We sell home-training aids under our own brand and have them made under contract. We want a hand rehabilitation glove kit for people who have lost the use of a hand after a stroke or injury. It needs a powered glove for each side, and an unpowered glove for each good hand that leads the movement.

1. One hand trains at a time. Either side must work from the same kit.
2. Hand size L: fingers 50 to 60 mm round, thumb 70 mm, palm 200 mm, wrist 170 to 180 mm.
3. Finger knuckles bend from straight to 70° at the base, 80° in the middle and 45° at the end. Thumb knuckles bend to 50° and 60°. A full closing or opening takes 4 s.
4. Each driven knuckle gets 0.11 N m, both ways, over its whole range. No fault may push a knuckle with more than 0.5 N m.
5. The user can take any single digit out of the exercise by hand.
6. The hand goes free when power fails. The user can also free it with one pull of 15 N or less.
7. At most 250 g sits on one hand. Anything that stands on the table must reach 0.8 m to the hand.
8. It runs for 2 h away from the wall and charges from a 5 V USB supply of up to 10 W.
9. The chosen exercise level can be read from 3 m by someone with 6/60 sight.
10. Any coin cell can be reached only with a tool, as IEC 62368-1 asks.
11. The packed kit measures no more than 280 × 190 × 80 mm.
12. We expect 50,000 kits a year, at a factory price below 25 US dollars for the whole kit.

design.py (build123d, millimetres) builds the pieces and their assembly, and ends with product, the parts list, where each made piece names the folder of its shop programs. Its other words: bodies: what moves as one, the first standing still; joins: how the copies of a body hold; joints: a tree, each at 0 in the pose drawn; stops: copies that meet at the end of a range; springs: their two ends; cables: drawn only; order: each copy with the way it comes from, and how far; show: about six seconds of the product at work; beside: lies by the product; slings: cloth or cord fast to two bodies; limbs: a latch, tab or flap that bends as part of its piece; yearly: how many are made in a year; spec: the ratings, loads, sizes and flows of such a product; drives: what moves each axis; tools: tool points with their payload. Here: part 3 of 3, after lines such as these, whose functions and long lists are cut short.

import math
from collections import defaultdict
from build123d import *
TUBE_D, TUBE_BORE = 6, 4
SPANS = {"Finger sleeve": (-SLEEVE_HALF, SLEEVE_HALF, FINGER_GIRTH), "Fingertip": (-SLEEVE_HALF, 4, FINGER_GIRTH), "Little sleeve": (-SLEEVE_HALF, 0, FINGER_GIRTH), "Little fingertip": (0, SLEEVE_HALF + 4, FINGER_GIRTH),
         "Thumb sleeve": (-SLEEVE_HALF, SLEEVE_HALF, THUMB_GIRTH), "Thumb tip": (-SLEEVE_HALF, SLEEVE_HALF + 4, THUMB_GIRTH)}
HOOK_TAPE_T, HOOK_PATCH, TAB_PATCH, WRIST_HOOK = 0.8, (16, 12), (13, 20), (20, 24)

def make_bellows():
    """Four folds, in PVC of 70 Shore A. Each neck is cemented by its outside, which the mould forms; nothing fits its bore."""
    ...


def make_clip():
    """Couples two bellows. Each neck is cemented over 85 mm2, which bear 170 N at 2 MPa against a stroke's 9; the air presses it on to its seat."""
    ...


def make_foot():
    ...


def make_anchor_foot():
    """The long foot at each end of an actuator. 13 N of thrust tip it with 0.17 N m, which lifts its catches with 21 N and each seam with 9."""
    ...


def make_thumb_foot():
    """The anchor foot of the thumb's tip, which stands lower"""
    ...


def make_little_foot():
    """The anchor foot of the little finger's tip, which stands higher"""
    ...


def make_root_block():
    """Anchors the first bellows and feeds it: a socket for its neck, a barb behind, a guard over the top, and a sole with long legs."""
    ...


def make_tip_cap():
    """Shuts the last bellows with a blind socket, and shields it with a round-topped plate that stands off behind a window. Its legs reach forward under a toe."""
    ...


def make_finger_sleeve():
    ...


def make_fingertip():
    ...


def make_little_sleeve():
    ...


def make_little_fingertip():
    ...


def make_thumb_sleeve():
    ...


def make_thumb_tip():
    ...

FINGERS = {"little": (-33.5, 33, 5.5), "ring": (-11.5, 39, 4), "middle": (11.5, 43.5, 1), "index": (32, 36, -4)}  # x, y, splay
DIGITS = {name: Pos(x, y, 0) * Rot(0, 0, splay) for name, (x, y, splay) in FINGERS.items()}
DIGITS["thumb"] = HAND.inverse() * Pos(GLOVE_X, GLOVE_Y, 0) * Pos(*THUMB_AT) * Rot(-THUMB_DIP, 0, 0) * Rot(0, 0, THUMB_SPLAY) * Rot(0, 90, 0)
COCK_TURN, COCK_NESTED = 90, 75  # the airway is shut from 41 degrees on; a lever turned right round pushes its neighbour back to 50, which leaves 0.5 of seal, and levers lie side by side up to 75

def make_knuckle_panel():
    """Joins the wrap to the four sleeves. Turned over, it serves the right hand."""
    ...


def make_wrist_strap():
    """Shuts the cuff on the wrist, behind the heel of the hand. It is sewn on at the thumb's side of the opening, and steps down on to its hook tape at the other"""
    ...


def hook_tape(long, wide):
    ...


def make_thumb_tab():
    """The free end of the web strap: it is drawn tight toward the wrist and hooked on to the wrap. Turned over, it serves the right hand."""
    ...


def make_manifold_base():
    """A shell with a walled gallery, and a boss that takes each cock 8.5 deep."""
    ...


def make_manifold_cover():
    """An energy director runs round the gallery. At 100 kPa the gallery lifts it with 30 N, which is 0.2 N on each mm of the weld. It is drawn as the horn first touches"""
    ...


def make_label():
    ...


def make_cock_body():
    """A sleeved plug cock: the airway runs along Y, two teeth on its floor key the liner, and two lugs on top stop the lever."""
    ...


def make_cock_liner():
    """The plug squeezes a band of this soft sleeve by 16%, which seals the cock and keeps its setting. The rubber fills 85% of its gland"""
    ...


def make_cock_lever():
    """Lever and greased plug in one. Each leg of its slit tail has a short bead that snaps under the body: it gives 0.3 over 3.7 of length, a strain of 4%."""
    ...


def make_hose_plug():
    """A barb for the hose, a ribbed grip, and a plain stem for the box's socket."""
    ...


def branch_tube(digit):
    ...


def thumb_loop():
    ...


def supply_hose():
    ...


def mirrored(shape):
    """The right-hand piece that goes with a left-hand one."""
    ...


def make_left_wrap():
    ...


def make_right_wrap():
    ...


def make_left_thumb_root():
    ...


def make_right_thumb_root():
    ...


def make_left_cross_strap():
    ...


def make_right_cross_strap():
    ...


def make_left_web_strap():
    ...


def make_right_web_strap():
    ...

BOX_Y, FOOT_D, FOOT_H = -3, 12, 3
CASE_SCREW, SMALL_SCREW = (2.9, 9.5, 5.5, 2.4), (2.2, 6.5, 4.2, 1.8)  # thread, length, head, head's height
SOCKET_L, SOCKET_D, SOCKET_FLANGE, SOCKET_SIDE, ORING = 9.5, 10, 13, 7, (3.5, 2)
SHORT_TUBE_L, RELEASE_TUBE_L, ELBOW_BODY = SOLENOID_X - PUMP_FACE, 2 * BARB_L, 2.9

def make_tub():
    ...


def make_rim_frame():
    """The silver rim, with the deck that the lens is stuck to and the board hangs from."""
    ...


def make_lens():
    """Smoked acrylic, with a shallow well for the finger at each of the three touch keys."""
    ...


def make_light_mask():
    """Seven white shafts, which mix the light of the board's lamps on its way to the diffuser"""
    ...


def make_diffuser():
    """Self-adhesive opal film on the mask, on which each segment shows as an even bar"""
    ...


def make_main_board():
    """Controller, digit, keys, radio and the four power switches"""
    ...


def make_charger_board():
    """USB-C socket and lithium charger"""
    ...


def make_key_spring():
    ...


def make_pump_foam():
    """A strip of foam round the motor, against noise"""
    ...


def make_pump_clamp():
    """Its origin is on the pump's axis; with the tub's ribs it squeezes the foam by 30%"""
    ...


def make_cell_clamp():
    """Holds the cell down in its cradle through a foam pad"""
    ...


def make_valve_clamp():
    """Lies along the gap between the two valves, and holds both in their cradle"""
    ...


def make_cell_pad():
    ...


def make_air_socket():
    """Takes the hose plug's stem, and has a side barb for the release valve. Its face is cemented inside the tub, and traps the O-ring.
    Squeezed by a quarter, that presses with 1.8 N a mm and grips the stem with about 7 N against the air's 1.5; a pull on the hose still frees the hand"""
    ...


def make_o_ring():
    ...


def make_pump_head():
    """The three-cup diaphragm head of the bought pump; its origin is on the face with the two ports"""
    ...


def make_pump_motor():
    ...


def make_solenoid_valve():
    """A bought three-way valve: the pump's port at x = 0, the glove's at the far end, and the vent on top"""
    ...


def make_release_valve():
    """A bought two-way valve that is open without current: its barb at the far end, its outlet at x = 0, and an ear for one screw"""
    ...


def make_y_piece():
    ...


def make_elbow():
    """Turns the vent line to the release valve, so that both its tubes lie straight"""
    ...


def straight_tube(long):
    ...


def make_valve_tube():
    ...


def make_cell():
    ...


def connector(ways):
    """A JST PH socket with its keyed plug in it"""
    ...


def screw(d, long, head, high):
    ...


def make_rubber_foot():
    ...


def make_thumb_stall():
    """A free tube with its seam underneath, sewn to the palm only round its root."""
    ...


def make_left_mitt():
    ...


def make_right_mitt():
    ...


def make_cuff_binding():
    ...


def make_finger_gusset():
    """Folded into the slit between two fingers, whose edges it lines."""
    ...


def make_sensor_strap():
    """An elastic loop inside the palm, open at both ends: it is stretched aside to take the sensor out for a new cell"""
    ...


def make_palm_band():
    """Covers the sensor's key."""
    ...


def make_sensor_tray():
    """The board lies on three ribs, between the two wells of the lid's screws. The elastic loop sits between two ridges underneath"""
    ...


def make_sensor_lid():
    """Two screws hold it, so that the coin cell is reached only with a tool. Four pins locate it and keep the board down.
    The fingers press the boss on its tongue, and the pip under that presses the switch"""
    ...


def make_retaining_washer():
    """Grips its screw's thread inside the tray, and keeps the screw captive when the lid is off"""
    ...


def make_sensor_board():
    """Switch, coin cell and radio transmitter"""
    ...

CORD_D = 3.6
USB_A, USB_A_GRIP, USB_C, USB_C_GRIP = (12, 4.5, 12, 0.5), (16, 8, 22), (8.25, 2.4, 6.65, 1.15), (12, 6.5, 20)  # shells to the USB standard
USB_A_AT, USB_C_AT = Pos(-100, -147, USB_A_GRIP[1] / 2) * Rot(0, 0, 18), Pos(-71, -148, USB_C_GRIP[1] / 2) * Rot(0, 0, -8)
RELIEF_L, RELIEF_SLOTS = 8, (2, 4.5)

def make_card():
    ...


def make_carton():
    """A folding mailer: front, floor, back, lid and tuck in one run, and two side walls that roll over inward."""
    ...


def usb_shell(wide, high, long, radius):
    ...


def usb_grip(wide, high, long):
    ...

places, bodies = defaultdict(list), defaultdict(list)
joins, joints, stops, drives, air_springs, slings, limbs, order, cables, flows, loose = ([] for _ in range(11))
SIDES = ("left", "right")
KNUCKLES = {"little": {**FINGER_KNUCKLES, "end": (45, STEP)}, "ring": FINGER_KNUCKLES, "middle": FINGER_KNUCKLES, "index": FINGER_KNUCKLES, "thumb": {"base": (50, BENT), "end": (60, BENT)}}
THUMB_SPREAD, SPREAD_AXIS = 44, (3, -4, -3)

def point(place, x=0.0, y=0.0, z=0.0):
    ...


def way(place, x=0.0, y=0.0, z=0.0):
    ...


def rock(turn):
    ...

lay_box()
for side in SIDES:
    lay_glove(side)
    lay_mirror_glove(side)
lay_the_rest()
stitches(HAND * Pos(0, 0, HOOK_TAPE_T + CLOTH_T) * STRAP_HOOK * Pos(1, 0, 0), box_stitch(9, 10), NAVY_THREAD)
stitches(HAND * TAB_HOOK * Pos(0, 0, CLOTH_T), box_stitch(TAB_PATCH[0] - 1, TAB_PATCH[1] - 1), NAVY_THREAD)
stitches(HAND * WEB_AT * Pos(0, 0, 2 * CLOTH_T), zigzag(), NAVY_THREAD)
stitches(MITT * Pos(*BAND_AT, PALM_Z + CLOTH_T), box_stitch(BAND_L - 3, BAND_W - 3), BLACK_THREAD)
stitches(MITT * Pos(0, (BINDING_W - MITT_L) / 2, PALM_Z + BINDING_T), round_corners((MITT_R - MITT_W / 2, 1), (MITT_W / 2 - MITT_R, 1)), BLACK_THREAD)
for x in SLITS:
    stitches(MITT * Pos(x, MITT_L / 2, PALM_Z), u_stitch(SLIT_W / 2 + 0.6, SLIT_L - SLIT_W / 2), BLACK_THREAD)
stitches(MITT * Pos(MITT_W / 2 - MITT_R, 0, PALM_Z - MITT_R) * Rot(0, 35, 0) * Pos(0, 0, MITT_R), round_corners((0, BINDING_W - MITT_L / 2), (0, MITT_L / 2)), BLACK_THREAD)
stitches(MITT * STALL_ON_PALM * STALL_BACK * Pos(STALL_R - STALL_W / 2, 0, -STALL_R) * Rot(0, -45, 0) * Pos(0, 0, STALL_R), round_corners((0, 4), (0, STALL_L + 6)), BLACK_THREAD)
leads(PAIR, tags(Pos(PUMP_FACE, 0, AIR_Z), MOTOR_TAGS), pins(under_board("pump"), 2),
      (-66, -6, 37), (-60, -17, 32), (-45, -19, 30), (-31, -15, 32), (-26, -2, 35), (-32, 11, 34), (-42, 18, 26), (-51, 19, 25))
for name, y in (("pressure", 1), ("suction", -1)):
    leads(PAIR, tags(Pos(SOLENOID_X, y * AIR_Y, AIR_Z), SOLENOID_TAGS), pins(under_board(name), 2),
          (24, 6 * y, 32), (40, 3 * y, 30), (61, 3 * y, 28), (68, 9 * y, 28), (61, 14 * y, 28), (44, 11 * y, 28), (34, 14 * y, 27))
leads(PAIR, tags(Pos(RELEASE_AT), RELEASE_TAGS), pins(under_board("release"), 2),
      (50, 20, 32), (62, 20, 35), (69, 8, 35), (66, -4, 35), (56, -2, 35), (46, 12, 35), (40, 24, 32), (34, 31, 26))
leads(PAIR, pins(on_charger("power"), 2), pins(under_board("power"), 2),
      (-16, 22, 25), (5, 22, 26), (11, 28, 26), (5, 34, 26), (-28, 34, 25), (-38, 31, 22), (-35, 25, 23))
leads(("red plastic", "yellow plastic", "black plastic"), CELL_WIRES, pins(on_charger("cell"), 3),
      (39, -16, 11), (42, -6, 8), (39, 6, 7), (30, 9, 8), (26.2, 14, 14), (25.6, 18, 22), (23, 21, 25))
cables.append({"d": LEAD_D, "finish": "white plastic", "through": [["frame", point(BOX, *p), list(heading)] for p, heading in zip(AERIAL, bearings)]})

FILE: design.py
# The USB cable, folded to a hank
HANK = [(-84, -190, 3), (-80, -215, 2), (-69, -238, 2), (-76, -252, 2), (-90, -250, 2), (-94, -234, 2), (-83, -207, 6), (-67, -180, 6), (-58, -155, 2), (-60, -137, 2), (-73, -131, 2), (-86, -139, 2), (-85, -160, 2),
        (-79, -184, 10), (-73, -208, 10), (-71, -230, 6), (-80, -243, 6), (-93, -240, 6), (-100, -222, 2), (-96, -203, 2), (-87, -196, 8), (-76, -197, 14), (-70, -192, 8)]
ends = [(place, -grip[2] - RELIEF_L) for place, grip in ((USB_A_AT, USB_A_GRIP), (USB_C_AT, USB_C_GRIP))]
knots = [point(ends[0][0], y=ends[0][1]), *HANK, point(ends[1][0], y=ends[1][1])]
headings = [way(USB_A_AT, y=-1), *(list((Vector(b) - Vector(a)).normalized()) for a, b in zip(knots, knots[2:])), way(USB_C_AT, y=1)]
cables.append({"d": CORD_D, "finish": "white plastic", "through": [["frame", list(p), heading] for p, heading in zip(knots, headings)]})
# The twist tie round its waist
TIE_AT, TIE, TIE_D = Pos(-82, -195, 9), (14, 8.4), 1.2
turns = [math.radians(angle) for angle in range(180, 541, 45)]
tie = [((TIE[0] * math.cos(a), 0, TIE[1] * math.sin(a)), Vector(-TIE[0] * math.sin(a), 0, TIE[1] * math.cos(a)).normalized()) for a in turns] + [((-TIE[0] - 2, 14, -3), Vector(0, 1, 0))]
cables.append({"d": TIE_D, "finish": "white plastic", "through": [["frame", point(TIE_AT, *p), list(heading)] for p, heading in tie]})


def copies(piece, shape):
    return [place * shape for place in places[piece]]


if __name__ == "__main__":
    tubes = {digit: branch_tube(digit) for digit in DIGITS}
    loop, supply = thumb_loop(), supply_hose()
    assembly = Compound(children=[
        *copies("Tub", make_tub()),  # Tub
        *copies("Rim frame", make_rim_frame()),  # Rim frame
        *copies("Lens", make_lens()),  # Lens
        *copies("Light mask", make_light_mask()),  # Light mask
        *copies("Diffuser", make_diffuser()),  # Diffuser
        *copies("Main board", make_main_board()),  # Main board
        *copies("Charger board", make_charger_board()),  # Charger board
        *copies("Key spring", make_key_spring()),  # Key spring
        *copies("Pump head", make_pump_head()),  # Pump head
        *copies("Pump motor", make_pump_motor()),  # Pump motor
        *copies("Pump foam", make_pump_foam()),  # Pump foam
        *copies("Pump clamp", make_pump_clamp()),  # Pump clamp
        *copies("Short tube", straight_tube(SHORT_TUBE_L)),  # Short tube
        *copies("Valve tube", make_valve_tube()),  # Valve tube
        *copies("Y-piece", make_y_piece()),  # Y-piece
        *copies("Air socket", make_air_socket()),  # Air socket
        *copies("O-ring", make_o_ring()),  # O-ring
        *copies("Cell", make_cell()),  # Cell
        *copies("Rubber foot", make_rubber_foot()),  # Rubber foot
        *copies("Pressure valve", make_solenoid_valve()),  # Pressure valve
        *copies("Suction valve", make_solenoid_valve()),  # Suction valve
        *copies("Release valve", make_release_valve()),  # Release valve
        *copies("Release tube", straight_tube(RELEASE_TUBE_L)),  # Release tube
        *copies("Elbow", make_elbow()),  # Elbow
        *copies("Cell clamp", make_cell_clamp()),  # Cell clamp
        *copies("Cell pad", make_cell_pad()),  # Cell pad
        *copies("Valve clamp", make_valve_clamp()),  # Valve clamp
        *copies("Lead plug", connector(2)),  # Lead plug
        *copies("Cell plug", connector(3)),  # Cell plug
        *copies("Case screw", screw(*CASE_SCREW)),  # Case screw
        *copies("Small screw", screw(*SMALL_SCREW)),  # Small screw
        *copies("Bellows", make_bellows()),  # Bellows
        *copies("Clip", make_clip()),  # Clip
        *copies("Foot", make_foot()),  # Foot
        *copies("Anchor foot", make_anchor_foot()),  # Anchor foot
        *copies("Thumb foot", make_thumb_foot()),  # Thumb foot
        *copies("Little foot", make_little_foot()),  # Little foot
        *copies("Root block", make_root_block()),  # Root block
        *copies("Tip cap", make_tip_cap()),  # Tip cap
        *copies("Finger sleeve", make_finger_sleeve()),  # Finger sleeve
        *copies("Fingertip", make_fingertip()),  # Fingertip
        *copies("Little sleeve", make_little_sleeve()),  # Little sleeve
        *copies("Little fingertip", make_little_fingertip()),  # Little fingertip
        *copies("Thumb sleeve", make_thumb_sleeve()),  # Thumb sleeve
        *copies("Thumb tip", make_thumb_tip()),  # Thumb tip
        *copies("Knuckle panel", make_knuckle_panel()),  # Knuckle panel
        *copies("Wrist strap", make_wrist_strap()),  # Wrist strap
        *copies("Wrist hook", hook_tape(*WRIST_HOOK)),  # Wrist hook
        *copies("Hook patch", hook_tape(*HOOK_PATCH)),  # Hook patch
        *copies("Tab hook", hook_tape(*TAB_PATCH)),  # Tab hook
        *copies("Thumb tab", make_thumb_tab()),  # Thumb tab

        *copies("Manifold base", make_manifold_base()),  # Manifold base
        *copies("Manifold cover", make_manifold_cover()),  # Manifold cover
        *copies("Label", make_label()),  # Label
        *copies("Cock body", make_cock_body()),  # Cock body
        *copies("Cock liner", make_cock_liner()),  # Cock liner
        *copies("Cock lever", make_cock_lever()),  # Cock lever
        *copies("Hose plug", make_hose_plug()),  # Hose plug
        *copies("Left wrap", make_left_wrap()),  # Left wrap
        *copies("Left thumb root", make_left_thumb_root()),  # Left thumb root
        *copies("Left cross strap", make_left_cross_strap()),  # Left cross strap
        *copies("Left web strap", make_left_web_strap()),  # Left web strap
        *copies("Left mitt", make_left_mitt()),  # Left mitt
        *copies("Left little tube", tubes["little"]),  # Left little tube
        *copies("Left ring tube", tubes["ring"]),  # Left ring tube
        *copies("Left middle tube", tubes["middle"]),  # Left middle tube
        *copies("Left index tube", tubes["index"]),  # Left index tube
        *copies("Left thumb tube", tubes["thumb"]),  # Left thumb tube
        *copies("Left thumb loop", loop),  # Left thumb loop
        *copies("Left supply hose", supply),  # Left supply hose
        *copies("Right wrap", make_right_wrap()),  # Right wrap
        *copies("Right thumb root", make_right_thumb_root()),  # Right thumb root
        *copies("Right cross strap", make_right_cross_strap()),  # Right cross strap
        *copies("Right web strap", make_right_web_strap()),  # Right web strap
        *copies("Right mitt", make_right_mitt()),  # Right mitt
        *copies("Right little tube", mirrored(tubes["little"])),  # Right little tube
        *copies("Right ring tube", mirrored(tubes["ring"])),  # Right ring tube
        *copies("Right middle tube", mirrored(tubes["middle"])),  # Right middle tube
        *copies("Right index tube", mirrored(tubes["index"])),  # Right index tube
        *copies("Right thumb tube", mirrored(tubes["thumb"])),  # Right thumb tube
        *copies("Right thumb loop", mirrored(loop)),  # Right thumb loop
        *copies("Right supply hose", mirrored(supply)),  # Right supply hose
        *copies("Cuff binding", make_cuff_binding()),  # Cuff binding
        *copies("Finger gusset", make_finger_gusset()),  # Finger gusset
        *copies("Thumb stall", make_thumb_stall()),  # Thumb stall
        *copies("Palm band", make_palm_band()),  # Palm band
        *copies("Sensor strap", make_sensor_strap()),  # Sensor strap
        *copies("Sensor tray", make_sensor_tray()),  # Sensor tray
        *copies("Sensor lid", make_sensor_lid()),  # Sensor lid
        *copies("Sensor board", make_sensor_board()),  # Sensor board
        *copies("Retaining washer", make_retaining_washer()),  # Retaining washer
        *copies("Card", make_card()),  # Card
        *copies("Carton", make_carton()),  # Carton
        *copies("USB-A grip", usb_grip(*USB_A_GRIP)),  # USB-A grip
        *copies("USB-A shell", usb_shell(*USB_A)),  # USB-A shell
        *copies("USB-C grip", usb_grip(*USB_C_GRIP)),  # USB-C grip
        *copies("USB-C shell", usb_shell(*USB_C)),  # USB-C shell
    ])


def made(name, material, finish, **more):
    return {name: {"folder": name.lower().replace(" ", "_"), "material": material, "finish": finish, **more}}


def bought(name, what, material, finish, **more):
    return {name: {"bought": what, "material": material, "finish": finish, **more}}


def air_tube(name, finish):
    return bought(name, f"silicone tube {TUBE_D} x {TUBE_BORE}, 70 Shore A, cut to length", "silicone", finish, tube=TUBE_D)


def pose(share, digits):
    """Every knuckle of these digits at one share of its range, from straight (0) to shut (1), and the clips that rock with them."""
    turns = {f"{side} {digit} {name}": round(share * whole - bent, 1) for side in SIDES for digit in digits for name, (whole, bent) in KNUCKLES[digit].items()}
    return turns | {f"{name} rock": rock(turn) for name, turn in turns.items() if f"{name} rocker" in bodies}


def cocks(angle, digits):
    return {f"{side} {digit} cock": angle for side in SIDES for digit in digits}


BLUE, FOOT_BLUE, BLACK_CLOTH, BLACK, WHITE = "#1c46d2 fabric", "#2a7fd8 plastic", "#141416 fabric", "#18181a plastic", "#f4f4f4 plastic"
PUMP = "diaphragm air pump 370, 3.7 V 3.3 W, 4 l/min, +110 / -65 kPa"
pieces = {
    **made("Bellows", "PVC", BLACK, flexible=True), **made("Clip", "ABS", BLACK), **made("Root block", "ABS", BLACK), **made("Tip cap", "ABS", BLACK),
    **made("Foot", "TPU", FOOT_BLUE), **made("Anchor foot", "TPU", FOOT_BLUE), **made("Thumb foot", "TPU", FOOT_BLUE), **made("Little foot", "TPU", FOOT_BLUE),
    **{k: v for name in SPANS for k, v in made(name, "fabric", BLUE, flexible=True).items()},
    **bought("Wrist hook", f"hook tape {WRIST_HOOK[0]} mm, sew-on, cut to length", "fabric", BLACK_CLOTH), **bought("Hook patch", f"hook tape {HOOK_PATCH[0]} mm, sew-on, cut to length", "fabric", BLACK_CLOTH),
    **bought("Tab hook", f"hook tape {TAB_PATCH[1]} mm, sew-on, cut to length", "fabric", BLACK_CLOTH),
    **made("Knuckle panel", "fabric", BLUE), **made("Thumb tab", "fabric", BLUE), **made("Wrist strap", "fabric", BLACK_CLOTH),
    **made("Manifold base", "ABS", BLACK), **made("Manifold cover", "ABS", WHITE), **made("Label", "PET", BLACK),
    **made("Cock body", "ABS", BLACK), **made("Cock liner", "silicone", BLACK), **made("Cock lever", "acetal (POM)", WHITE), **made("Hose plug", "acetal (POM)", BLACK),
    **made("Tub", "ABS V0", BLACK), **made("Rim frame", "ABS V0", "#d4d6d9 paint"), **made("Lens", "acrylic", "#0b0b0d plastic"), **made("Light mask", "ABS", WHITE), **made("Diffuser", "PET", WHITE),
    **made("Main board", "FR4", "FR4"), **made("Charger board", "FR4", "FR4"), **made("Key spring", "stainless steel 304", "stainless steel"),
    **made("Pump clamp", "ABS", BLACK), **made("Pump foam", "foam", "dark grey foam"), **made("Air socket", "ABS", BLACK),
    **made("Cell clamp", "ABS", BLACK), **made("Valve clamp", "ABS", BLACK), **made("Cell pad", "foam", "dark grey foam"),
    **bought("Pump head", PUMP, "acetal (POM)", WHITE, grams=16), **bought("Pump motor", PUMP, "mild steel S235", "zinc steel", grams=46),
    **bought("Pressure valve", "miniature solenoid valve 3/2, normally closed, 3.7 V 0.7 W", "mild steel S235", "zinc steel", grams=15),
    **bought("Suction valve", "miniature solenoid valve 3/2, normally open, 3.7 V 0.7 W", "mild steel S235", "zinc steel", grams=15),
    **bought("Release valve", "miniature solenoid valve 2/2, normally open, 3.7 V 0.4 W", "mild steel S235", "zinc steel", grams=9),
    **bought("Y-piece", "barbed Y connector for 4 mm bore", "PP", WHITE), **bought("Elbow", "barbed elbow connector for 4 mm bore", "PP", WHITE),
    **bought("Cell", "lithium-ion cell 18650, 3.7 V 3.4 Ah, with protection board, thermistor and 3-core lead", "mild steel S235", "#2b6cb8 plastic", grams=48),
    **bought("Lead plug", "JST PH socket with plug, 2 ways, 2 A", "PA6", WHITE), **bought("Cell plug", "JST PH socket with plug, 3 ways, 2 A", "PA6", WHITE),
    **air_tube("Short tube", "light grey plastic"), **air_tube("Valve tube", "light grey plastic"), **air_tube("Release tube", "light grey plastic"),
    "O-ring": {"bought": f"ORING {ORING[0]}x{ORING[1]}"}, "Rubber foot": {"bought": f"FOOT {FOOT_D}x{FOOT_H}"},
    "Case screw": {"bought": f"TAPPING {CASE_SCREW[0]}x{CASE_SCREW[1]}"}, "Small screw": {"bought": f"TAPPING {SMALL_SCREW[0]}x{SMALL_SCREW[1]}"},
    **made("Cuff binding", "fabric", BLACK_CLOTH), **made("Finger gusset", "fabric", BLACK_CLOTH), **made("Thumb stall", "fabric", BLACK_CLOTH), **made("Sensor strap", "fabric", BLACK_CLOTH), **made("Palm band", "fabric", "#2a2a2c fabric"),
    **made("Sensor tray", "ABS", WHITE), **made("Sensor lid", "ABS", WHITE), **made("Sensor board", "FR4", "FR4"),
    **bought("Retaining washer", f"nylon screw-retaining washer for {SMALL_SCREW[0]} mm screws", "PA6", WHITE),
    **made("Card", "card", "#fafafa card"), **made("Carton", "card", "#ececec card"),
}
for kind, amps in (("A", 2), ("C", 3)):
    plug = f"USB-{kind} plug, moulded on its cable, {amps} A"
    pieces |= bought(f"USB-{kind} grip", plug, "PVC", WHITE) | bought(f"USB-{kind} shell", plug, "stainless steel 304", "stainless steel")
for Side in ("Left", "Right"):
    pieces |= made(f"{Side} wrap", "fabric", BLACK_CLOTH) | made(f"{Side} thumb root", "fabric", BLACK_CLOTH) | made(f"{Side} mitt", "fabric", "#2a2a2c fabric")
    pieces |= made(f"{Side} cross strap", "fabric", BLUE) | made(f"{Side} web strap", "fabric", BLUE)
    for name in (*(f"{digit} tube" for digit in DIGITS), "thumb loop", "supply hose"):
        pieces |= air_tube(f"{Side} {name}", "black rubber")

product = {
    "name": "Pneumatic hand rehabilitation glove, pair kit",
    "yearly": 50000,
    "pieces": pieces,
    "bodies": dict(bodies),
    "joins": joins,
    "joints": joints,
    "stops": stops,
    "drives": drives,
    "springs": air_springs,
    "slings": slings,
    "limbs": limbs,
    "cables": cables,
    "order": order,
    "beside": loose,
    # The payload is the wearer's finger.
    "tools": [{"on": f"Tip cap-{k + 1}", "at": point(place), "payload_kg": 0.03} for k, place in enumerate(places["Tip cap"])],
    "show": [{"move": {f"{side} thumb spread": THUMB_SPREAD for side in SIDES}, "seconds": 0.6}, {"move": pose(0, DIGITS), "seconds": 0.7},
             {"move": pose(0.9, DIGITS), "seconds": 1.3}, {"move": pose(0, DIGITS), "seconds": 1.3},
             {"move": cocks(COCK_NESTED, FINGERS), "seconds": 0.4}, {"move": pose(1, ["thumb"]), "seconds": 1}, {"move": pose(0, ["thumb"]), "seconds": 1}],
    # Volts and watts are those of the USB charger.
    "spec": {"grams": 670, "volts": 5, "watts": 10, "run_hours": 2, "flows": flows},
}
